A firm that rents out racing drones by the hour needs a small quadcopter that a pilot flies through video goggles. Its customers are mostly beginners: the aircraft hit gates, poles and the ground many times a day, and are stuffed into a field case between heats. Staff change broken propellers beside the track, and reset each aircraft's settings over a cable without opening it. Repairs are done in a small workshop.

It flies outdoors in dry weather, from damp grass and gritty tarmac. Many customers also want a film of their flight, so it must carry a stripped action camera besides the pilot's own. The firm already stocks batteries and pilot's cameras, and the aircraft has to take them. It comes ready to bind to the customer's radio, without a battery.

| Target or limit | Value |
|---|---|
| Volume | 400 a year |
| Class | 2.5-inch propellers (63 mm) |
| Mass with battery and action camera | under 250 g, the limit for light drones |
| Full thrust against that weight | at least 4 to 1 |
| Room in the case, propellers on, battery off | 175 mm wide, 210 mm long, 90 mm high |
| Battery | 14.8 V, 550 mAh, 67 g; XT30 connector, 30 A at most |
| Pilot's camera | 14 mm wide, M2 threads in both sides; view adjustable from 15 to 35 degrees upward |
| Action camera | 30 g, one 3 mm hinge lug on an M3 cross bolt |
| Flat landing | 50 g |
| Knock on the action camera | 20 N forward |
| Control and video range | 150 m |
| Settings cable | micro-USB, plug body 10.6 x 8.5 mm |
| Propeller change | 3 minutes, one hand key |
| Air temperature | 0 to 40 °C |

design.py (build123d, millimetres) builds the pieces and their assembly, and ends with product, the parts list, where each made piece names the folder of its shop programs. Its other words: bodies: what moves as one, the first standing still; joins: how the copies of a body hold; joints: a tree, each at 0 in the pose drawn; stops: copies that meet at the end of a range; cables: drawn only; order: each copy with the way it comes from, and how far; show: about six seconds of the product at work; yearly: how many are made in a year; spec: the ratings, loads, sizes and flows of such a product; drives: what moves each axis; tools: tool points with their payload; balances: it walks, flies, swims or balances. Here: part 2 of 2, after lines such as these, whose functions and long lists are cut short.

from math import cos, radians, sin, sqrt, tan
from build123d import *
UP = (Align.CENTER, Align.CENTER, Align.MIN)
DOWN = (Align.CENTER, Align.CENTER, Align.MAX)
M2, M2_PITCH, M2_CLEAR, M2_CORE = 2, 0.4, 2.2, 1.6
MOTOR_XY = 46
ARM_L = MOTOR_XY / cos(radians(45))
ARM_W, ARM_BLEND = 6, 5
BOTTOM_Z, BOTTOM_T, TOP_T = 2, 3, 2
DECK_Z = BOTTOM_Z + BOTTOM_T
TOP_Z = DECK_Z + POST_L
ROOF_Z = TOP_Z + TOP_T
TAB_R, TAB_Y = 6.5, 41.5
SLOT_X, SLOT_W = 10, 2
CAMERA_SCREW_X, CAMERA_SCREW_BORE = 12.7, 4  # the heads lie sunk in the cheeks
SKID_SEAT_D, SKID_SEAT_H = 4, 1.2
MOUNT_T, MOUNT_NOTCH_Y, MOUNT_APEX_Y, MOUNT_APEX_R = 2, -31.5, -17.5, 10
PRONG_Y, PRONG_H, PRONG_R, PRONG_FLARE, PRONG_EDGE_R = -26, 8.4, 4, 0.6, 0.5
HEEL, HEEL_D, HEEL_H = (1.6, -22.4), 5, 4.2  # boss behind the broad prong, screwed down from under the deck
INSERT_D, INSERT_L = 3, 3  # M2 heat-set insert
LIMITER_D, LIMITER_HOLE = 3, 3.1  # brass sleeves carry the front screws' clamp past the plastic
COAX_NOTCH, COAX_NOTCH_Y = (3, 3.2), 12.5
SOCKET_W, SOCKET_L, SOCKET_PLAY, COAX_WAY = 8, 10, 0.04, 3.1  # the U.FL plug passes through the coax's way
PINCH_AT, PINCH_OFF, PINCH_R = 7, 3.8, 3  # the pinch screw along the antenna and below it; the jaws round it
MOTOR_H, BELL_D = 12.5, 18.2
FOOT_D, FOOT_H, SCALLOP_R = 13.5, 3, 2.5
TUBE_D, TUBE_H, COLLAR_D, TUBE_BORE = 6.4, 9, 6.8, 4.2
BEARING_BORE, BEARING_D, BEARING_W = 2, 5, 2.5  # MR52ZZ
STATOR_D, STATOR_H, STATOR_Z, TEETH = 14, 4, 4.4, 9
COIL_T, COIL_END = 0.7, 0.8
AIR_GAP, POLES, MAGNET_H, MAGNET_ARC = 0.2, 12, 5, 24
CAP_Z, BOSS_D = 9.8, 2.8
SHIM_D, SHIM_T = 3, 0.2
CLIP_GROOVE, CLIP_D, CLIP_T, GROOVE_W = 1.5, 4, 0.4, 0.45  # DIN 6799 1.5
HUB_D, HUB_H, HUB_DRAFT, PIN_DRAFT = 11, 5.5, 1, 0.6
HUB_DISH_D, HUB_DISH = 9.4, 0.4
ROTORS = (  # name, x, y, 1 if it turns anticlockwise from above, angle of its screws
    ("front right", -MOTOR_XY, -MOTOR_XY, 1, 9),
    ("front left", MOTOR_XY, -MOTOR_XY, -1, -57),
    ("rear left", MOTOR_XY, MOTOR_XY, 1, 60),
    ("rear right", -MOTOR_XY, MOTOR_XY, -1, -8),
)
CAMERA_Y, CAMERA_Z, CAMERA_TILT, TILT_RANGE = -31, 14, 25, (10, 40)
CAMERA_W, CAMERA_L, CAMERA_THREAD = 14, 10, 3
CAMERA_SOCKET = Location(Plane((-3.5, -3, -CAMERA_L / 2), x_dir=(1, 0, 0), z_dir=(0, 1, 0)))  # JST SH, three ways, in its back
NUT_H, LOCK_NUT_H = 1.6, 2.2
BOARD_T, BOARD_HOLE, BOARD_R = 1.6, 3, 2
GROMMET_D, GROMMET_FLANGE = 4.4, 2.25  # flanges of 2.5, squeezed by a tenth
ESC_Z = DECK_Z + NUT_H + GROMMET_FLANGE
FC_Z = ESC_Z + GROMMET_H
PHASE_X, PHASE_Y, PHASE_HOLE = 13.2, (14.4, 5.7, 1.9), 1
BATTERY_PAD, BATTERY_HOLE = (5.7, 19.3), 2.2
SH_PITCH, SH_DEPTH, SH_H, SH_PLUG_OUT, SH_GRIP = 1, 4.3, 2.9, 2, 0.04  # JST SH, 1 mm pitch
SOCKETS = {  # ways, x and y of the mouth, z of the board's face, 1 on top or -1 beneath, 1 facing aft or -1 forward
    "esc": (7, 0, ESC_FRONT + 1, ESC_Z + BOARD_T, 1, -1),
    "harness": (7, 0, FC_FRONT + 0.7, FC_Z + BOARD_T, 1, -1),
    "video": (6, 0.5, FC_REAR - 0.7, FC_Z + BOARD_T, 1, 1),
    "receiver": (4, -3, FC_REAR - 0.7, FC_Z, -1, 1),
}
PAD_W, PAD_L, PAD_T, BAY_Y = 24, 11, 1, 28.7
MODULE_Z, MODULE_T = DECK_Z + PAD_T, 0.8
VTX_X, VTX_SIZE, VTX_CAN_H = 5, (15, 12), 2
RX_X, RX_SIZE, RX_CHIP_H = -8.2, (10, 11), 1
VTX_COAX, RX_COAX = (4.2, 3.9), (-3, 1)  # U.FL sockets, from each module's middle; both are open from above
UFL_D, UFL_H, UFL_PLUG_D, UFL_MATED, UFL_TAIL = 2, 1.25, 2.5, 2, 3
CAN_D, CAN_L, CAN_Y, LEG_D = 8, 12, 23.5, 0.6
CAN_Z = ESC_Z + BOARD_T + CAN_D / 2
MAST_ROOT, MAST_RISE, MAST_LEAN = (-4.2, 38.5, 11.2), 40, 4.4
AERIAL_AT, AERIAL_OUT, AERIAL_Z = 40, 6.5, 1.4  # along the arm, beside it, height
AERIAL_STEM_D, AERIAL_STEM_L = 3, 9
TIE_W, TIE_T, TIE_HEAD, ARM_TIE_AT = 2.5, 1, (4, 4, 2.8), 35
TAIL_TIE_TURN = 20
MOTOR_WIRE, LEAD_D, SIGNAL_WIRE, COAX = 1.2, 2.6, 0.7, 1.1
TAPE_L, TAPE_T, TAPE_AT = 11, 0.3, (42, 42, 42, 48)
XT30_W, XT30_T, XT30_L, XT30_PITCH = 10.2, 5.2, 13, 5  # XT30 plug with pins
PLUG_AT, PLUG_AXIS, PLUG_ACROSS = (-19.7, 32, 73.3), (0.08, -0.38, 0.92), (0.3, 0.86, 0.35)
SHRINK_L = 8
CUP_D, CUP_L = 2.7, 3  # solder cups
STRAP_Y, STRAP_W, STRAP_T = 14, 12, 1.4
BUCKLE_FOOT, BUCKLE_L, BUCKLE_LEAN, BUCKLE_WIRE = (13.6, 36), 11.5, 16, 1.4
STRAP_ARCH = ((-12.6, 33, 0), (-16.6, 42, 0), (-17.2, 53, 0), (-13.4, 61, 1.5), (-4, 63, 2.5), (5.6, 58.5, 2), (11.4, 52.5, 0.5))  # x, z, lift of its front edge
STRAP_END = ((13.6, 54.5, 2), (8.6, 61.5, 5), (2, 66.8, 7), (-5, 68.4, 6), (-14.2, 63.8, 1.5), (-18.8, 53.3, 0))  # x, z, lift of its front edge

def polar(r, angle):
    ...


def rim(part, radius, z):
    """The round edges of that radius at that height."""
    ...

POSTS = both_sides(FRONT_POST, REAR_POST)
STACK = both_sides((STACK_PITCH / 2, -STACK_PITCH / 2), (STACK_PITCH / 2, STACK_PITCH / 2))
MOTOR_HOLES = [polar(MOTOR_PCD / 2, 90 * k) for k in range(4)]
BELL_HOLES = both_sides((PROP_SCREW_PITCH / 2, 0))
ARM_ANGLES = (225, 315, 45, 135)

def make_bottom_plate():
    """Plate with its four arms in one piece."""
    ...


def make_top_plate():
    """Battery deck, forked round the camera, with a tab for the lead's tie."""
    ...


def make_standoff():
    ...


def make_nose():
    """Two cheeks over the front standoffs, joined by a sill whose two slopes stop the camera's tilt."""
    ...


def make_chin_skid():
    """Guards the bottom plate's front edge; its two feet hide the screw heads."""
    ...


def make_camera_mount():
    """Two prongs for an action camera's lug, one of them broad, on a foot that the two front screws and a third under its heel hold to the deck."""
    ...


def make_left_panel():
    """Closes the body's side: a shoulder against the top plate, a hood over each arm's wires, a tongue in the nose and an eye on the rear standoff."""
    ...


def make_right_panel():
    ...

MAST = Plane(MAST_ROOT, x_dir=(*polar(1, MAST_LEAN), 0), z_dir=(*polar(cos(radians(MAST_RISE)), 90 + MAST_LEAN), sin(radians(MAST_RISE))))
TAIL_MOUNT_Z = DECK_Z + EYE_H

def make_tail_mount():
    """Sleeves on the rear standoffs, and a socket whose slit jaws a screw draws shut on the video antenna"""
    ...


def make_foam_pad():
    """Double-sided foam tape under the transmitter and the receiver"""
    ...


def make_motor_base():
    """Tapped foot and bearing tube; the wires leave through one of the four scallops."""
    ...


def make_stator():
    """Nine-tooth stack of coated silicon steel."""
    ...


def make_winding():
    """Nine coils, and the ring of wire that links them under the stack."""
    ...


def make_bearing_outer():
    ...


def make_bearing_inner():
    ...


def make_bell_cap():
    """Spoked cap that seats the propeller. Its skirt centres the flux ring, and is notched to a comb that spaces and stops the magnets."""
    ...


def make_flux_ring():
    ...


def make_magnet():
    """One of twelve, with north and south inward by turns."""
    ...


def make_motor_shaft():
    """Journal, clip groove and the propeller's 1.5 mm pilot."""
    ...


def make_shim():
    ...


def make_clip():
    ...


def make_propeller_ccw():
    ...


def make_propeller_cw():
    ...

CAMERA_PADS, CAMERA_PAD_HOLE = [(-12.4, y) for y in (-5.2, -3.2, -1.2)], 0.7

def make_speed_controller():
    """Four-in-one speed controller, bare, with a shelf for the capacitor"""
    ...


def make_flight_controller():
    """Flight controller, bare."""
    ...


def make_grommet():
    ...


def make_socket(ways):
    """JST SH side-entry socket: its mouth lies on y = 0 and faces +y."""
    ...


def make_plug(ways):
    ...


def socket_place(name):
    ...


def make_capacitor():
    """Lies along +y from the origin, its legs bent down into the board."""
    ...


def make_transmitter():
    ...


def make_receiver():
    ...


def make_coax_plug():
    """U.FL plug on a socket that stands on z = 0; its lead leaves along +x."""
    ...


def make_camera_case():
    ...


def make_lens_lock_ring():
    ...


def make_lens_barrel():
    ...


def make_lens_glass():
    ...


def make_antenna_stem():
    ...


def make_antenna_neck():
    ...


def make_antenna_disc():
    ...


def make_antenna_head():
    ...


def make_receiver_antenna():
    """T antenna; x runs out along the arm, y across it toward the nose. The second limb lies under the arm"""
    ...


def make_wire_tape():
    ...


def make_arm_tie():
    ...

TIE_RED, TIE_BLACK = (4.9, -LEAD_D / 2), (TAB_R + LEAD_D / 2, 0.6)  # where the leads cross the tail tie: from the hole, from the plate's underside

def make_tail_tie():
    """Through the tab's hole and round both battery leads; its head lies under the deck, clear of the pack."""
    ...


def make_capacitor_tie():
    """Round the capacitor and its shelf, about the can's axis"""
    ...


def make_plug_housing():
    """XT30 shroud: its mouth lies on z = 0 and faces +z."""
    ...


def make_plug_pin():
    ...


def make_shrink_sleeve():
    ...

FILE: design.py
BUCKLE = Plane((BUCKLE_FOOT[0], STRAP_Y + STRAP_W / 2, BUCKLE_FOOT[1]), x_dir=(sin(radians(BUCKLE_LEAN)), 0, cos(radians(BUCKLE_LEAN))), z_dir=(-cos(radians(BUCKLE_LEAN)), 0, sin(radians(BUCKLE_LEAN))))


def make_buckle():
    with BuildPart() as buckle:
        with BuildSketch(mode=Mode.PRIVATE) as middle, Locations((BUCKLE_L / 2, 0)):
            RectangleRounded(BUCKLE_L, STRAP_W + 2 * BUCKLE_WIRE + 0.4, BUCKLE_WIRE)
        with BuildSketch(Plane.XZ):
            Circle(BUCKLE_WIRE / 2)
        sweep(path=middle.sketch.wire())
    return buckle.part


def strap_edge(y, lifted):
    """The strap's edge at y: from its eye on the buckle, under the deck, over the battery's room, through the buckle and back."""
    foot = Vector(*BUCKLE_FOOT)
    along, bend, under = Vector(sin(radians(BUCKLE_LEAN)), cos(radians(BUCKLE_LEAN))), (BUCKLE_WIRE + STRAP_T) / 2, TOP_Z - STRAP_T / 2
    out, top = Vector(along.Y, -along.X), foot + along * BUCKLE_L
    back = Vector(*polar(1, 125))
    side = Vector(back.Y, -back.X)
    arch, end = ([(x, z + lift * lifted) for x, z, lift in points] for points in (STRAP_ARCH, STRAP_END))
    with BuildLine() as middle:
        Line(foot + out * bend - along * 3, foot + out * bend)
        ThreePointArc(foot + out * bend, foot + along * bend, foot - out * bend)
        Spline(foot - out * bend, (SLOT_X, ROOF_Z + 0.5), tangents=(-along, (0, -1)))
        FilletPolyline((SLOT_X, ROOF_Z + 0.5), (SLOT_X, under), (-SLOT_X, under), (-SLOT_X, ROOF_Z + 0.5), radius=STRAP_T / 2 + 0.3)
        Spline((-SLOT_X, ROOF_Z + 0.5), *arch, top - side * bend, tangents=((0, 1), -back))
        ThreePointArc(top - side * bend, top - back * bend, top + side * bend)
        Spline(top + side * bend, *end, tangents=(back, (-0.15, -1)))
    left, right = [], []
    for edge in middle.wire().order_edges():
        points = [[edge @ (k / 12) + Vector((edge % (k / 12)).Y, -(edge % (k / 12)).X) * way * STRAP_T / 2 for k in range(13)] for way in (1, -1)]
        left.append(Edge.make_spline(points[0]))
        right.append(Edge.make_spline(points[1]))
    ends = [Edge.make_line(left[0] @ 0, right[0] @ 0), Edge.make_line(left[-1] @ 1, right[-1] @ 1)]
    return Plane.XZ.offset(-y) * Face(Wire([*left, ends[1], *right[::-1], ends[0]]))


def make_strap():
    edges = [strap_edge(STRAP_Y, 1), strap_edge(STRAP_Y + STRAP_W, 0)]
    with BuildPart() as strap:
        loft(edges, ruled=True)
    return strap.part


# ---------------------------------------------------------------- screws and nuts

def make_cap_screw(length):
    """ISO 4762 M2."""
    with BuildPart() as screw:
        Cylinder(1.9, 2, align=UP)
        chamfer(rim(screw, 1.9, 2), 0.2)
        Cylinder(M2 / 2, length, align=DOWN)
        chamfer(rim(screw, M2 / 2, -length), 0.24)
        with BuildSketch(Plane.XY.offset(2)):
            RegularPolygon(0.75, 6, major_radius=False)
        extrude(amount=-1.1, mode=Mode.SUBTRACT)
    return screw.part


def make_button_screw(length):
    """ISO 7380 M2."""
    with BuildPart() as screw:
        Cylinder(1.75, 1.2, align=UP)
        fillet(rim(screw, 1.75, 1.2), 0.85)
        Cylinder(M2 / 2, length, align=DOWN)
        chamfer(rim(screw, M2 / 2, -length), 0.24)
        with BuildSketch(Plane.XY.offset(1.2)):
            RegularPolygon(0.65, 6, major_radius=False)
        extrude(amount=-0.8, mode=Mode.SUBTRACT)
    return screw.part


def make_nut(height=NUT_H):
    with BuildPart() as nut:
        with BuildSketch():
            RegularPolygon(2, 6, major_radius=False)
        extrude(amount=NUT_H)
        Cylinder(1.8, height, align=UP)
        Hole(M2 / 2)
    return nut.part


def make_bush(outside, bore, length):
    """A brass sleeve or insert, from z = 0 down."""
    with BuildPart() as bush:
        Cylinder(outside / 2, length, align=DOWN)
        Hole(bore / 2)
    return bush.part


def on_arm(angle, along, across=0, z=0):
    """A point on the arm that runs out at that angle; across is anticlockwise from it."""
    (x, y), (u, v) = polar(along, angle), polar(across, angle + 90)
    return x + u, y + v, z


def round_arm(angle, along):
    return Location(Plane(on_arm(angle, along), x_dir=on_arm(angle, 0, 1), z_dir=on_arm(angle, 1)))


MOTORS = [Location((x, y, DECK_Z)) for _, x, y, _, _ in ROTORS]
BELLS = [Location((x, y, DECK_Z), angle) for _, x, y, _, angle in ROTORS]
CAMERA = Location((0, CAMERA_Y, CAMERA_Z), (90 - CAMERA_TILT, 0, 0))
CAMERA_BACK = (0, *polar(1, -CAMERA_TILT))
PLUG = Location(Plane(PLUG_AT, x_dir=Vector(PLUG_AXIS).cross(Vector(PLUG_ACROSS)).cross(Vector(PLUG_AXIS)), z_dir=PLUG_AXIS))
TAIL_TIE = Plane((0, TAB_Y, TOP_Z), x_dir=(*polar(1, 90 + TAIL_TIE_TURN), 0), z_dir=(*polar(1, TAIL_TIE_TURN), 0))
FROM_BELOW = Rot(180, 0, 0)
PINCH = Location(Plane(MAST.from_local_coords((0, PINCH_OFF, PINCH_AT)), x_dir=MAST.y_dir, z_dir=MAST.x_dir))
COAX_PLUGS = [Location((VTX_X + VTX_COAX[0], BAY_Y + VTX_COAX[1], MODULE_Z + MODULE_T), 160), Location((RX_X + RX_COAX[0], BAY_Y + RX_COAX[1], MODULE_Z + MODULE_T), -125)]
SKID_WEB = BOTTOM_Z - SKID_SEAT_H
CAP_SCREWS = {"Motor screw": 5, "Propeller screw": 7, "Stack screw": 20}
BUTTON_SCREWS = {"Frame screw": 6, "Belly screw": 8, "Mount screw": 8, "Camera screw": 8, "Heel screw": 5, "Pinch screw": 8}

if __name__ == "__main__":
    standoff, grommet, nut, lock_nut, tape = make_standoff(), make_grommet(), make_nut(), make_nut(LOCK_NUT_H), make_wire_tape()
    base, stator, winding, outer, inner = make_motor_base(), make_stator(), make_winding(), make_bearing_outer(), make_bearing_inner()
    cap, ring, magnet, shaft, shim, clip = make_bell_cap(), make_flux_ring(), make_magnet(), make_motor_shaft(), make_shim(), make_clip()
    ccw, cw, pin, sleeve = make_propeller_ccw(), make_propeller_cw(), make_plug_pin(), make_shrink_sleeve()
    motor_screw, prop_screw, stack_screw = (make_cap_screw(length) for length in CAP_SCREWS.values())
    frame_screw, belly_screw, mount_screw, camera_screw, heel_screw, pinch_screw = (make_button_screw(length) for length in BUTTON_SCREWS.values())
    mount_sleeve, skid_sleeve, insert = make_bush(LIMITER_D, M2_CLEAR, MOUNT_T), make_bush(LIMITER_D, M2_CLEAR, SKID_WEB), make_bush(INSERT_D, M2, INSERT_L)
    socket_7, plug_7, coax_plug = make_socket(7), make_plug(7), make_coax_plug()
    assembly = Compound(children=[
        Pos(0, 0, BOTTOM_Z) * make_bottom_plate(),  # Bottom plate-1
        Pos(0, 0, TOP_Z) * make_top_plate(),  # Top plate-1
        *[Pos(x, y, DECK_Z) * standoff for x, y in POSTS],  # Standoff
        Pos(0, 0, DECK_Z) * make_nose(),  # Nose-1
        Location() * make_chin_skid(),  # Chin skid-1
        Pos(0, 0, ROOF_Z) * make_camera_mount(),  # Action camera mount-1
        Pos(0, 0, DECK_Z) * make_left_panel(),  # Left panel-1
        Pos(0, 0, DECK_Z) * make_right_panel(),  # Right panel-1
        Pos(0, 0, TAIL_MOUNT_Z) * make_tail_mount(),  # Tail mount-1
        *[Pos(x, y, SKID_SEAT_H) * FROM_BELOW * belly_screw for x, y in POSTS[:2]],  # Belly screw
        *[Pos(x, y, BOTTOM_Z) * FROM_BELOW * belly_screw for x, y in POSTS[2:]],  # Belly screw
        *[Pos(x, y, ROOF_Z + MOUNT_T) * mount_screw for x, y in POSTS[:2]],  # Mount screw
        *[Pos(x, y, ROOF_Z) * frame_screw for x, y in POSTS[2:]],  # Frame screw
        *[Pos(x, y, ROOF_Z + MOUNT_T) * mount_sleeve for x, y in POSTS[:2]],  # Mount sleeve
        *[Pos(x, y, BOTTOM_Z) * skid_sleeve for x, y in POSTS[:2]],  # Skid sleeve
        Pos(*HEEL, ROOF_Z) * FROM_BELOW * insert,  # Insert-1
        PINCH * Pos(0, 0, -SOCKET_W / 2) * FROM_BELOW * insert,  # Insert-2
        Pos(*HEEL, TOP_Z) * FROM_BELOW * heel_screw,  # Heel screw-1
        PINCH * Pos(0, 0, SOCKET_W / 2) * pinch_screw,  # Pinch screw-1
        *[place * base for place in MOTORS],  # Motor base
        *[place * stator for place in MOTORS],  # Stator
        *[place * winding for place in MOTORS],  # Winding
        *[place * Pos(0, 0, z) * outer for place in MOTORS for z in (0, TUBE_H - BEARING_W)],  # Bearing outer ring
        *[place * Pos(0, 0, z) * inner for place in MOTORS for z in (0, TUBE_H - BEARING_W)],  # Bearing inner ring
        *[place * Pos(x, y, -BOTTOM_T) * FROM_BELOW * motor_screw for place in MOTORS for x, y in MOTOR_HOLES],  # Motor screw
        *[place * cap for place in BELLS],  # Bell cap
        *[place * ring for place in BELLS],  # Flux ring
        *[place * Rot(0, 0, 360 / POLES * k) * magnet for place in BELLS for k in range(POLES)],  # Magnet
        *[place * shaft for place in BELLS],  # Motor shaft
        *[place * shim for place in MOTORS],  # Shim
        *[place * Pos(0, 0, -SHIM_T - CLIP_T) * clip for place in MOTORS],  # Shaft clip
        *[place * Pos(0, 0, MOTOR_H) * ccw for place in BELLS[0::2]],  # Propeller CCW
        *[place * Pos(0, 0, MOTOR_H) * cw for place in BELLS[1::2]],  # Propeller CW
        *[place * Pos(x, y, MOTOR_H + HUB_H - HUB_DISH) * prop_screw for place in BELLS for x, y in BELL_HOLES],  # Propeller screw
        *[round_arm(angle, along) * tape for angle, along in zip(ARM_ANGLES, TAPE_AT)],  # Wire tape
        *[Pos(x, y, BOTTOM_Z) * FROM_BELOW * stack_screw for x, y in STACK],  # Stack screw
        *[Pos(x, y, DECK_Z) * nut for x, y in STACK],  # Stack nut
        *[Pos(x, y, z - GROMMET_FLANGE) * grommet for z in (ESC_Z, FC_Z) for x, y in STACK],  # Grommet
        *[Pos(x, y, FC_Z + BOARD_T + GROMMET_FLANGE) * lock_nut for x, y in STACK],  # Lock nut
        Pos(0, 0, ESC_Z) * make_speed_controller(),  # Speed controller-1
        Pos(0, 0, FC_Z) * make_flight_controller(),  # Flight controller-1
        *[socket_place(name) * socket_7 for name in ("esc", "harness")],  # Harness socket
        *[socket_place(name) * plug_7 for name in ("esc", "harness")],  # Harness plug
        socket_place("video") * make_socket(6),  # Video socket-1
        socket_place("video") * make_plug(6),  # Video plug-1
        socket_place("receiver") * make_socket(4),  # Receiver socket-1
        socket_place("receiver") * make_plug(4),  # Receiver plug-1
        Pos(0, CAN_Y, CAN_Z) * make_capacitor(),  # Capacitor-1
        Location((0, CAN_Y + CAN_L / 2, CAN_Z), (90, 0, 0)) * make_capacitor_tie(),  # Capacitor tie-1
        Pos(0, BAY_Y, DECK_Z) * make_foam_pad(),  # Foam pad-1
        Pos(VTX_X, BAY_Y, MODULE_Z) * make_transmitter(),  # Video transmitter-1
        Pos(RX_X, BAY_Y, MODULE_Z) * make_receiver(),  # Receiver-1
        *[place * coax_plug for place in COAX_PLUGS],  # Coax plug
        CAMERA * make_camera_case(),  # Camera-1
        CAMERA * make_lens_lock_ring(),  # Lens lock ring-1
        CAMERA * make_lens_barrel(),  # Lens barrel-1
        CAMERA * make_lens_glass(),  # Lens glass-1
        CAMERA * CAMERA_SOCKET * make_plug(3),  # Camera plug-1
        *[Location((side * CAMERA_SCREW_X, CAMERA_Y, CAMERA_Z), (0, 90 * side, 0)) * camera_screw for side in (-1, 1)],  # Camera screw
        Location(MAST) * make_antenna_stem(),  # Antenna stem-1
        Location(MAST) * make_antenna_neck(),  # Antenna neck-1
        Location(MAST) * make_antenna_disc(),  # Antenna disc-1
        Location(MAST) * make_antenna_head(),  # Antenna head-1
        Rot(0, 0, ARM_ANGLES[3]) * make_receiver_antenna(),  # Receiver antenna-1
        round_arm(ARM_ANGLES[3], ARM_TIE_AT) * make_arm_tie(),  # Arm tie-1
        Location(TAIL_TIE) * make_tail_tie(),  # Tail tie-1
        PLUG * make_plug_housing(),  # Battery plug-1
        *[PLUG * Pos(side * XT30_PITCH / 2, 0) * pin for side in (-1, 1)],  # Plug pin
        *[PLUG * Pos(side * XT30_PITCH / 2, 0) * sleeve for side in (-1, 1)],  # Shrink sleeve
        Location() * make_strap(),  # Battery strap-1
        Location(BUCKLE) * make_buckle(),  # Buckle-1
    ])

# ---------------------------------------------------------------- wiring
# Rails:
#   VBAT 14.8 V (4S pack, not fitted): XT30 plug, 16 AWG leads, speed controller; 3 A in a hover, 8 A over a flight, 28 A for seconds.
#     Each motor hangs on three driven half bridges of the speed controller, by three 26 AWG wires; 12 A peak as it speeds up.
#     The flight controller limits the motors to 11 V (2.7 N and 9.4 A each), and reads a shunt to hold the pack under the plug's 30 A.
#     As on racing aircraft, this rail has no fuse, which would drop the aircraft if it blew.
#   VBAT, 0.25 A behind a 1 A fuse, through the harness to the flight controller, with ground, the current signal and the four motor signals.
#     The flight controller reads its voltage, and warns the pilot by radio before the pack is flat.
#   8 V regulator on the speed controller: gate drivers.
#   5 V, 2 A converter on the flight controller: camera (three wires), video transmitter and receiver (four wires each).
#   3.3 V regulators, one on each board: microcontrollers and gyro.
# The bridges brake the rotors; there are no encoders or fans. The radio's arming switch, a lost signal or a crash stops the motors; the plug isolates.
# Both limits and the crash stop are firmware defaults.


def wire(d, colour, *points, ends=("frame", "frame")):
    """A cable through the points; each is followed by its heading."""
    bodies = [ends[0], *["frame"] * (len(points) // 2 - 2), ends[1]]
    return {"d": d, "finish": f"{colour} rubber", "through": [[body, list(at), list(Vector(way).normalized())] for body, at, way in zip(bodies, points[0::2], points[1::2])]}


def at(place, *point):
    return tuple((Location(place) * Pos(*point)).position)


def plug_way(name, way):
    """Where a wire leaves a JST SH plug, and its heading; way 0 is pin 1."""
    ways, *_, facing = SOCKETS[name]
    return at(socket_place(name), ((ways - 1) / 2 - way) * SH_PITCH, SH_PLUG_OUT, 1.6), (0, facing, 0)


cables = []
LIE_Z = DECK_Z + MOTOR_WIRE / 2 + 0.05
for _, motor_x, motor_y, _, _ in ROTORS:  # three phases a motor: out of a scallop, along the arm, under the hood, up into the board
    def turned(point):
        return point[0] * motor_x / MOTOR_XY, point[1] * motor_y / MOTOR_XY, point[2]

    inward = on_arm(45, -1)
    last_legs = (
        [(PHASE_X, PHASE_Y[0], ESC_Z), on_arm(45, -0.5, 0, 1)],
        [(13.8, 12, LIE_Z), (-0.2, -1, 0), (PHASE_X, PHASE_Y[1], ESC_Z), (0, -0.4, 1)],
        [(15, 11.6, LIE_Z), (-0.2, -1, 0), (14.6, 6.5, LIE_Z), (-0.25, -1, 0), (PHASE_X, PHASE_Y[2], ESC_Z), (-0.1, -0.4, 1)],
    )
    for across, leg in zip((MOTOR_WIRE, 0, -MOTOR_WIRE), last_legs):
        way = [on_arm(45, ARM_L - 5.6, across, DECK_Z + STATOR_Z - COIL_END), on_arm(45, -0.4, 0, -1), on_arm(45, ARM_L - 9.8, across, LIE_Z), inward,
               on_arm(45, 40, across, LIE_Z), inward, on_arm(45, 24.5, across, LIE_Z), inward, *leg]
        cables.append(wire(MOTOR_WIRE, "black", *map(turned, way)))

cables += [  # battery leads: past the capacitor, out over the tail mount, through the tie and up to the plug
    wire(LEAD_D, "#a8141a", (-BATTERY_PAD[0], BATTERY_PAD[1], ESC_Z + BOARD_T), (-0.1, 0.35, 1), (-1.4, 23, 19.2), (1, 0.6, 0.6), (5.2, 42.2, 22.9), (-0.6, 1, 0.2), (2.7, 44.8, 23.4), (-1, 0.65, 0.15),
         at(TAIL_TIE, *TIE_RED, 0), (-1, 0, 0), (-9.9, 45, 24.9), (-1, -0.2, 0.55), (-20.5, 44, 34.5), (-0.35, -0.15, 1),
         at(PLUG, -XT30_PITCH / 2, 0, -XT30_L - SHRINK_L - 1), PLUG_AXIS, at(PLUG, -XT30_PITCH / 2, 0, -XT30_L - CUP_L), PLUG_AXIS),
    wire(LEAD_D, "black", (*BATTERY_PAD, ESC_Z + BOARD_T), (-0.2, 1, 1), (6.4, 29.5, 15.5), (-0.05, 1, 0.3), (6.7, 42.1, 17.4), (0.15, 1, 0.5), (4.2, 48.3, 22.3), (-1, 0.65, 0.9),
         at(TAIL_TIE, *TIE_BLACK, 0), (-1, -0.35, 0.15), (-14.6, 46.5, 37.3), (-0.6, -0.1, 0.8),
         at(PLUG, XT30_PITCH / 2, 0, -XT30_L - SHRINK_L - 1), PLUG_AXIS, at(PLUG, XT30_PITCH / 2, 0, -XT30_L - CUP_L), PLUG_AXIS),
]
for way, colour in enumerate(("red", "black", "yellow", "white", "white", "white", "white")):  # harness: VBAT, ground, current, four motors
    (low, _), (high, _) = plug_way("esc", way), plug_way("harness", way)
    cables.append(wire(SIGNAL_WIRE, colour, low, (0, -1, 0), (low[0], low[1] - 2.6, (low[2] + high[2]) / 2 - 0.3), (0, 0, 1), high, (0, 1, 0)))
for way, colour in enumerate(("red", "black", "yellow")):  # camera: 5 V, ground, video, with slack for its tilt
    cables.append(wire(SIGNAL_WIRE, colour, at(CAMERA * CAMERA_SOCKET, (1 - way) * SH_PITCH, SH_PLUG_OUT, 1.6), CAMERA_BACK,
                       (-7.6 - 0.7 * way, -20.2 - 0.6 * way, 9.2), (-1, 0.7, 0.3), (-12.8 - 0.7 * way, -16.5, FC_Z - 2.3), (-0.2, 1, 0.15), (-12.8 - 0.7 * way, -9, FC_Z - 2.3), (0, 1, 0),
                       (*CAMERA_PADS[way], FC_Z), (0.1, 0.3, 1), ends=("camera", "frame")))
for way, colour in enumerate(("red", "black", "yellow", "green")):  # transmitter: 5 V, ground, video, control
    cables.append(wire(SIGNAL_WIRE, colour, *plug_way("video", way), (7.5, 20.5 + 0.8 * way, FC_Z + 2.7), (1, 0.35, -0.3),
                       (VTX_X + VTX_SIZE[0] / 2 - 0.7, 24.5 + way, MODULE_Z + MODULE_T), (0, 0, -1)))
for way, colour in enumerate(("red", "black", "white", "blue")):  # receiver: 5 V, ground, two serial lines, with a loop that lets the board lift off its screws
    pad_x = RX_X - 4.2 + 0.9 * way
    cables.append(wire(SIGNAL_WIRE, colour, *plug_way("receiver", way), (-8 + 0.5 * way, 19.7 + 0.4 * way, FC_Z - 0.4 + 1.35 * way), (-1, 0.4, 0.15),
                       (pad_x, BAY_Y, FC_Z - 0.5), (0, 0.5, -1), (pad_x, BAY_Y - RX_SIZE[1] / 2 + 0.8, MODULE_Z + MODULE_T), (0, -0.7, -1)))
LEAD_OUT = [(at(place, UFL_TAIL, 0, UFL_MATED - COAX / 2 - 0.15), (*polar(1, place.orientation.Z), 0)) for place in COAX_PLUGS]
cables += [  # antenna leads, each from its U.FL plug; the video lead passes behind the capacitor's shelf
    wire(COAX, "black", *LEAD_OUT[0], (0.5, 34.4, 7.8), (-1, 0.05, 0), at(MAST, 0, 0, -1.5), MAST.z_dir, MAST_ROOT, MAST.z_dir),
    wire(COAX, "black", *LEAD_OUT[1], (-13.9, 22.5, 7.6), (-0.15, -1, 0), (-17.4, COAX_NOTCH_Y, 6.9), (-1, -0.25, -0.65),
         on_arm(ARM_ANGLES[3], AERIAL_AT - AERIAL_STEM_L, (ARM_W + AERIAL_STEM_D) / 2, BOTTOM_Z + BOTTOM_T / 2), on_arm(ARM_ANGLES[3], 1)),
]

# ---------------------------------------------------------------- product


def copies(name, numbers):
    return [f"{name}-{n}" for n in numbers]


def made(folder, material, finish, **more):
    return {"folder": folder, "material": material, "finish": finish, **more}


def bought(name, material, finish, grams, **more):
    return {"bought": name, "material": material, "finish": finish, "grams": grams, **more}


def thread(male, start, end):
    return {"male": male, "d": M2, "pitch": M2_PITCH, "from": list(start), "to": list(end)}


def button_screw(name, finish):
    length = BUTTON_SCREWS[name]
    return bought(f"button head socket screw M2 x {length}, ISO 7380, with locking patch", "steel", finish, round(0.06 + 0.02 * length, 2), threads=[thread(True, (0, 0, 0), (0, 0, -length))])


def cap_screw(name, kind, finish):
    length = CAP_SCREWS[name]
    return bought(f"socket cap screw M2 x {length}, ISO 4762, {kind}", "steel", finish, round(0.15 + 0.02 * length, 2), threads=[thread(True, (0, 0, 0), (0, 0, -length))])


PLATE = "aluminium 7075-T6"
FILAMENT = "PETG"
RED, SMOKE = "#9c1019 plastic", "#5c5552 clear"
MOTOR = "FPV outrunner motor 1404, 3800 KV, 12 A, T-mount, balanced, with leads"
PROPELLER = "FPV propeller 63 mm, six blades, T-mount 1.5 mm, balanced"
FPV_CAMERA = "FPV nano camera 14 mm, brass M2 inserts, 1200 TVL, 5 V 0.12 A"
MAST_ANTENNA = "video antenna 5.8 GHz RHCP, 88 mm, U.FL"
XT30 = "XT30 plug, 30 A"
STRAP = "hook-and-loop battery strap 12 x 180 with buckle"

pieces = {
    "Bottom plate": made("bottom_plate", PLATE, "black anodised"),
    "Top plate": made("top_plate", PLATE, "black anodised"),
    "Standoff": made("standoff", "aluminium 7075-T6", "black anodised"),
    "Nose": made("nose", FILAMENT, RED),
    "Chin skid": made("chin_skid", FILAMENT, RED),
    "Action camera mount": made("camera_mount", FILAMENT, RED),
    "Left panel": made("left_panel", FILAMENT, RED),
    "Right panel": made("right_panel", FILAMENT, RED),
    "Tail mount": made("tail_mount", FILAMENT, RED),
    "Foam pad": made("foam_pad", "foam", "black foam"),
    "Propeller CCW": bought(f"{PROPELLER}, anticlockwise", "PC", SMOKE, 1.8),
    "Propeller CW": bought(f"{PROPELLER}, clockwise", "PC", SMOKE, 1.8),
    "Speed controller": made("speed_controller", "FR4", "black plastic"),
    "Flight controller": made("flight_controller", "FR4", "black plastic"),
    "Motor base": bought(MOTOR, "aluminium 7075", "black anodised", 0.92, threads=[thread(False, (x, y, 0), (x, y, FOOT_H)) for x, y in MOTOR_HOLES]),
    "Stator": bought(MOTOR, "silicon steel", "dark green paint", 2.2),
    "Winding": bought(MOTOR, "copper", "copper", 1.8),
    "Bell cap": bought(MOTOR, "aluminium 7075", "black anodised", 0.9, threads=[thread(False, (x, y, MOTOR_H), (x, y, CAP_Z)) for x, y in BELL_HOLES]),
    "Flux ring": bought(MOTOR, "steel", "#1c1c1c paint", 1.7),
    "Magnet": bought(MOTOR, "neodymium", "nickel", 0.1),
    "Motor shaft": bought(MOTOR, "hardened stainless steel", "stainless steel", 0.37),
    "Bearing outer ring": bought(MOTOR, "bearing steel", "steel", 0.13),
    "Bearing inner ring": bought(MOTOR, "bearing steel", "steel", 0.06),
    "Shim": bought(MOTOR, "brass", "brass", 0.007),
    "Shaft clip": bought(MOTOR, "spring steel", "blackened steel", 0.025),
    "Motor screw": cap_screw("Motor screw", "with locking patch", "blackened steel"),
    "Propeller screw": cap_screw("Propeller screw", "with locking patch", "steel"),
    "Stack screw": cap_screw("Stack screw", "threaded to the head", "blackened steel"),
    "Stack nut": {"bought": "ISO4032 M2"},
    "Lock nut": {"bought": "ISO10511 M2"},
    "Frame screw": button_screw("Frame screw", "blackened steel"),
    "Belly screw": button_screw("Belly screw", "blackened steel"),
    "Mount screw": button_screw("Mount screw", "stainless steel"),
    "Camera screw": button_screw("Camera screw", "blackened steel"),
    "Heel screw": button_screw("Heel screw", "blackened steel"),
    "Pinch screw": button_screw("Pinch screw", "blackened steel"),
    "Insert": {"bought": f"INSERT M2x{INSERT_L}"},
    "Mount sleeve": bought(f"brass spacer sleeve for M2, {LIMITER_D} x {MOUNT_T}", "brass", "brass", 0.055),
    "Skid sleeve": bought(f"brass spacer sleeve for M2, {LIMITER_D} x {SKID_WEB:g}", "brass", "brass", 0.022),
    "Grommet": bought("damping grommet M2 x 6.6 for a 3 mm hole", "silicone", "red rubber", 0.08),
    "Harness socket": bought("JST SH socket SM07B-SRSS-TB", "nylon", "white plastic", 0.1),
    "Harness plug": bought("JST SH plug SHR-07V-S with crimped leads", "nylon", "white plastic", 0.12),
    "Video socket": bought("JST SH socket, 6 ways, side entry, dark", "nylon", "dark grey plastic", 0.1),
    "Video plug": bought("JST SH plug, 6 ways, dark, with four crimped leads", "nylon", "black plastic", 0.12),
    "Receiver socket": bought("JST SH socket SM04B-SRSS-TB", "nylon", "white plastic", 0.08),
    "Receiver plug": bought("JST SH plug SHR-04V-S with crimped leads", "nylon", "white plastic", 0.1),
    "Camera plug": bought("JST SH plug SHR-03V-S with crimped leads", "nylon", "white plastic", 0.08),
    "Coax plug": bought("U.FL plug, crimped on its antenna's lead", "brass", "gold", 0.04),
    "Capacitor": bought("low-ESR electrolytic capacitor 220 uF 35 V, 105 C, 8 x 12", "aluminium", "black plastic", 1),
    "Video transmitter": bought("nano video transmitter 5.8 GHz, 200 mW, 5 V 0.3 A", "FR4", "steel", 1.2),
    "Receiver": bought("nano receiver ExpressLRS 2.4 GHz, 5 V 0.1 A", "FR4", "dark blue plastic", 0.5),
    "Camera": bought(FPV_CAMERA, "ABS", "#7a2b4a plastic", 2.2, threads=[thread(False, (side * CAMERA_W / 2, 0, 0), (side * (CAMERA_W / 2 - CAMERA_THREAD), 0, 0)) for side in (-1, 1)]),
    "Lens lock ring": bought(FPV_CAMERA, "aluminium", "aluminium", 0.2),
    "Lens barrel": bought(FPV_CAMERA, "aluminium", "black plastic", 2),
    "Lens glass": bought(FPV_CAMERA, "glass", "#3a3f48 clear", 0.08),
    "Antenna stem": bought(MAST_ANTENNA, "sleeved semi-rigid coax", "#303030 plastic", 1.8),
    "Antenna neck": bought(MAST_ANTENNA, "tinned copper", "tin", 0.5),
    "Antenna disc": bought(MAST_ANTENNA, "FR4", "#b0303a plastic", 0.2),
    "Antenna head": bought(MAST_ANTENNA, "PC", "#b01c22 plastic", 2),
    "Receiver antenna": bought("T antenna 2.4 GHz, 42 mm, U.FL", "PVC", "black rubber", 0.6),
    "Battery plug": bought(XT30, "nylon", "#d9a020 plastic", 0.5),
    "Plug pin": bought(XT30, "brass", "gold", 0.25),
    "Shrink sleeve": bought("heat-shrink sleeve 4.8 mm", "polyolefin", "black rubber", 0.05),
    "Battery strap": bought(STRAP, "fabric", "black fabric", 1.8),
    "Buckle": bought(STRAP, "steel", "nickel", 0.6),
    "Arm tie": bought("cable tie 2.5 x 60, nylon, 80 N", "pa66", "#a8141a plastic", 0.15, flexible=True),

    "Tail tie": bought("cable tie 2.5 x 100, nylon, 80 N", "pa66", "#a8141a plastic", 0.15, flexible=True),
    "Capacitor tie": bought("cable tie 2.5 x 100, nylon, 80 N", "pa66", "black plastic", 0.15, flexible=True),
    "Wire tape": bought("cloth adhesive tape 11 mm", "fabric", "black fabric", 0.08),
}

bodies = {"frame": ["Bottom plate-1"], "camera": ["Camera-1", "Lens lock ring-1", "Lens barrel-1", "Lens glass-1", "Camera plug-1", "Camera screw-1", "Camera screw-2"]}
joints = [{"name": "camera tilt", "type": "hinge", "on": "frame", "moves": "camera", "at": [0, CAMERA_Y, CAMERA_Z], "axis": [-1, 0, 0],
           "range": [limit - CAMERA_TILT for limit in TILT_RANGE], "holds_by": ["Camera screw-2", "Nose-1"]}]  # both screws clamp, one on each cheek
joins, drives, order = [], [], [{"put": ["Bottom plate-1"]}]
ABOVE, BELOW = [0, 0, 1], [0, 0, -1]


def put(names, way, travel):
    return {"put": [names] if isinstance(names, str) else names, "from": list(way), "travel": travel}


propellers = ("Propeller CCW-1", "Propeller CW-1", "Propeller CCW-2", "Propeller CW-2")
for n, (name, x, y, sense, _) in enumerate(ROTORS, 1):
    pair, magnets = (2 * n - 1, 2 * n), copies("Magnet", range(POLES * (n - 1) + 1, POLES * n + 1))
    bell = [*(f"{piece}-{n}" for piece in ("Bell cap", "Flux ring", "Motor shaft", "Shim", "Shaft clip")), *magnets, *copies("Bearing inner ring", pair)]
    foot = [*(f"{piece}-{n}" for piece in ("Motor base", "Stator", "Winding")), *copies("Bearing outer ring", pair)]
    bodies[f"{name} rotor"] = [*bell, propellers[n - 1], *copies("Propeller screw", pair)]
    joints.append({"name": name, "type": "hinge", "on": "frame", "moves": f"{name} rotor", "at": [x, y, DECK_Z + MOTOR_H], "axis": [0, 0, sense]})
    drives.append({"joint": name, "by": [f"Stator-{n}", magnets[0]], "rated": 0.012, "peak": 0.028, "speed": 40000 * 6})  # 2.5 mN m an ampere; 33,000 rpm at full thrust, 40,000 in a dive
    joins += [[propellers[n - 1], f"Motor shaft-{n}", "press"], [f"Wire tape-{n}", "Bottom plate-1", "glue"]]
    order += [put(foot + bell, ABOVE, 10), put(copies("Motor screw", range(4 * n - 3, 4 * n + 1)), BELOW, 8)]

FOUR = range(1, 5)
joins += [
    ["Harness socket-1", "Speed controller-1", "solder"], ["Capacitor-1", "Speed controller-1", "solder"],
    *[[socket, "Flight controller-1", "solder"] for socket in ("Harness socket-2", "Video socket-1", "Receiver socket-1")],
    *[[f"{kind} plug-{n}", f"{kind} socket-{n}", "press"] for kind, n in (("Harness", 1), ("Harness", 2), ("Video", 1), ("Receiver", 1))],  # a friction lock, undone by hand
    ["Camera plug-1", "Camera-1", "press"], ["Coax plug-1", "Video transmitter-1", "press"], ["Coax plug-2", "Receiver-1", "press"],
    *[[piece, "Foam pad-1", "glue"] for piece in ("Bottom plate-1", "Video transmitter-1", "Receiver-1")],
    ["Antenna stem-1", "Tail mount-1", "clamp"], ["Insert-1", "Action camera mount-1", "press"], ["Insert-2", "Tail mount-1", "press"],
    ["Capacitor tie-1", "Capacitor-1", "tie"], ["Capacitor tie-1", "Speed controller-1", "tie"],
    ["Arm tie-1", "Bottom plate-1", "tie"], ["Arm tie-1", "Receiver antenna-1", "tie"], ["Tail tie-1", "Top plate-1", "tie"],
    ["Battery strap-1", "Top plate-1", "tie"],  # threaded through two slots and closed by hook and loop
    *[[f"Shrink sleeve-{n}", f"Plug pin-{n}", "press"] for n in (1, 2)],  # shrunk on by heat over the soldered lead
]
order += [
    put(copies("Stack screw", FOUR), BELOW, 22), put(copies("Stack nut", FOUR), ABOVE, 20),
    put("Foam pad-1", ABOVE, 5), put(["Video transmitter-1", "Receiver-1"], ABOVE, 8),
    {"group": "speed controller", "steps": [{"put": ["Speed controller-1"]}, put("Harness socket-1", ABOVE, 5), put("Capacitor-1", ABOVE, 8),
                                            {"put": ["Capacitor tie-1"], "in_place": "tied"}, put(copies("Grommet", FOUR), ABOVE, 8)]},
    put("@speed controller", ABOVE, 18), put("Harness plug-1", (0, -1, 0), 5),  # the motor wires are soldered now, at the board's open edges
    {"group": "battery lead", "steps": [{"put": ["Battery plug-1", "Plug pin-1", "Plug pin-2"]}, put(copies("Shrink sleeve", (1, 2)), -Vector(PLUG_AXIS), 10)]},
    put("@battery lead", ABOVE, 20),
    {"put": copies("Wire tape", FOUR), "in_place": "wound"},
    put("Receiver antenna-1", BELOW, 8), {"put": ["Arm tie-1"], "in_place": "tied"}, put("Coax plug-2", ABOVE, 5),
    {"group": "flight controller", "steps": [{"put": ["Flight controller-1"]}, put(["Harness socket-2", "Video socket-1"], ABOVE, 5), put("Receiver socket-1", BELOW, 5),  # with the camera's lead
                                             put(copies("Grommet", range(5, 9)), ABOVE, 8), put("Receiver plug-1", (0, 1, 0), 5)]},
    put("@flight controller", ABOVE, 12), put(copies("Lock nut", FOUR), ABOVE, 5),
    put("Harness plug-2", (0, -1, 0), 5), put("Video plug-1", (0, 1, 0), 5),  # these short leads reach once the board is seated
    {"group": "skid", "steps": [{"put": ["Chin skid-1"]}, put(copies("Skid sleeve", (1, 2)), ABOVE, 3)]},
    put(copies("Standoff", FOUR), ABOVE, 22), put("@skid", BELOW, 5), put(copies("Belly screw", FOUR), BELOW, 10),
    put("Nose-1", ABOVE, 24), put(["Camera-1", "Lens lock ring-1", "Lens barrel-1", "Lens glass-1"], ABOVE, 24),
    put("Camera screw-1", (-1, 0, 0), 13), put("Camera screw-2", (1, 0, 0), 13), put("Camera plug-1", CAMERA_BACK, 5),
    put(["Left panel-1", "Right panel-1"], ABOVE, 24),
    {"group": "tail", "steps": [{"put": ["Tail mount-1"]}, put("Insert-2", -MAST.x_dir, 5),
                                put(["Antenna stem-1", "Antenna neck-1", "Antenna disc-1", "Antenna head-1"], MAST.z_dir, 15), put("Pinch screw-1", MAST.x_dir, 10)]},
    put("@tail", ABOVE, 20), put("Coax plug-1", ABOVE, 20),
    {"group": "mount", "steps": [{"put": ["Action camera mount-1"]}, put("Insert-1", BELOW, 5), put(copies("Mount sleeve", (1, 2)), ABOVE, 4)]},
    {"group": "deck", "steps": [{"put": ["Top plate-1"]}, put("@mount", ABOVE, 5), put("Heel screw-1", BELOW, 7), {"put": ["Battery strap-1", "Buckle-1"], "in_place": "threaded"}]},
    put("@deck", ABOVE, 10), put(copies("Frame screw", (1, 2)), ABOVE, 8), put(copies("Mount screw", (1, 2)), ABOVE, 10),
    {"put": ["Tail tie-1"], "in_place": "tied"},
    put(list(propellers), ABOVE, 8), put(copies("Propeller screw", range(1, 9)), ABOVE, 9),
]

product = {
    "name": "2.5-inch FPV racing quadcopter",
    "yearly": 400,
    "pieces": pieces,
    "bodies": bodies,
    "joins": joins,
    "joints": joints,
    "stops": [{"joint": "camera tilt", "at": limit - CAMERA_TILT, "between": ["Camera-1", "Nose-1"]} for limit in TILT_RANGE],
    "drives": drives,
    "tools": [{"on": "Action camera mount-1", "at": [0, PRONG_Y, ROOF_Z + PRONG_H], "payload_kg": 0.03}],
    "balances": True,
    "cables": cables,
    "order": order,
    "show": [
        {"move": {"camera tilt": 15}, "seconds": 0.6},
        {"move": {"camera tilt": -15}, "seconds": 0.8},
        {"move": {"camera tilt": 5, **{name: 360 for name, *_ in ROTORS}}, "seconds": 1.4},
        {"move": {name: 2880 for name, *_ in ROTORS}, "seconds": 3.2, "steady": True},
    ],
    "spec": {
        "grams": 122,
        "volts": 14.8,
        "loads": [  # full thrust on each motor; the arms, the action camera and the pack in a hard landing of 50 g; a knock on the action camera
            *[{"on": f"Motor base-{n}", "newtons": newtons, "way": ABOVE} for newtons in (2.7, 27) for n in FOUR],
            {"on": "Action camera mount-1", "newtons": 15, "way": BELOW},
            {"on": "Action camera mount-1", "newtons": 20, "way": [0, -1, 0]},
            {"on": "Top plate-1", "newtons": 33, "way": BELOW},
        ],
    },
}
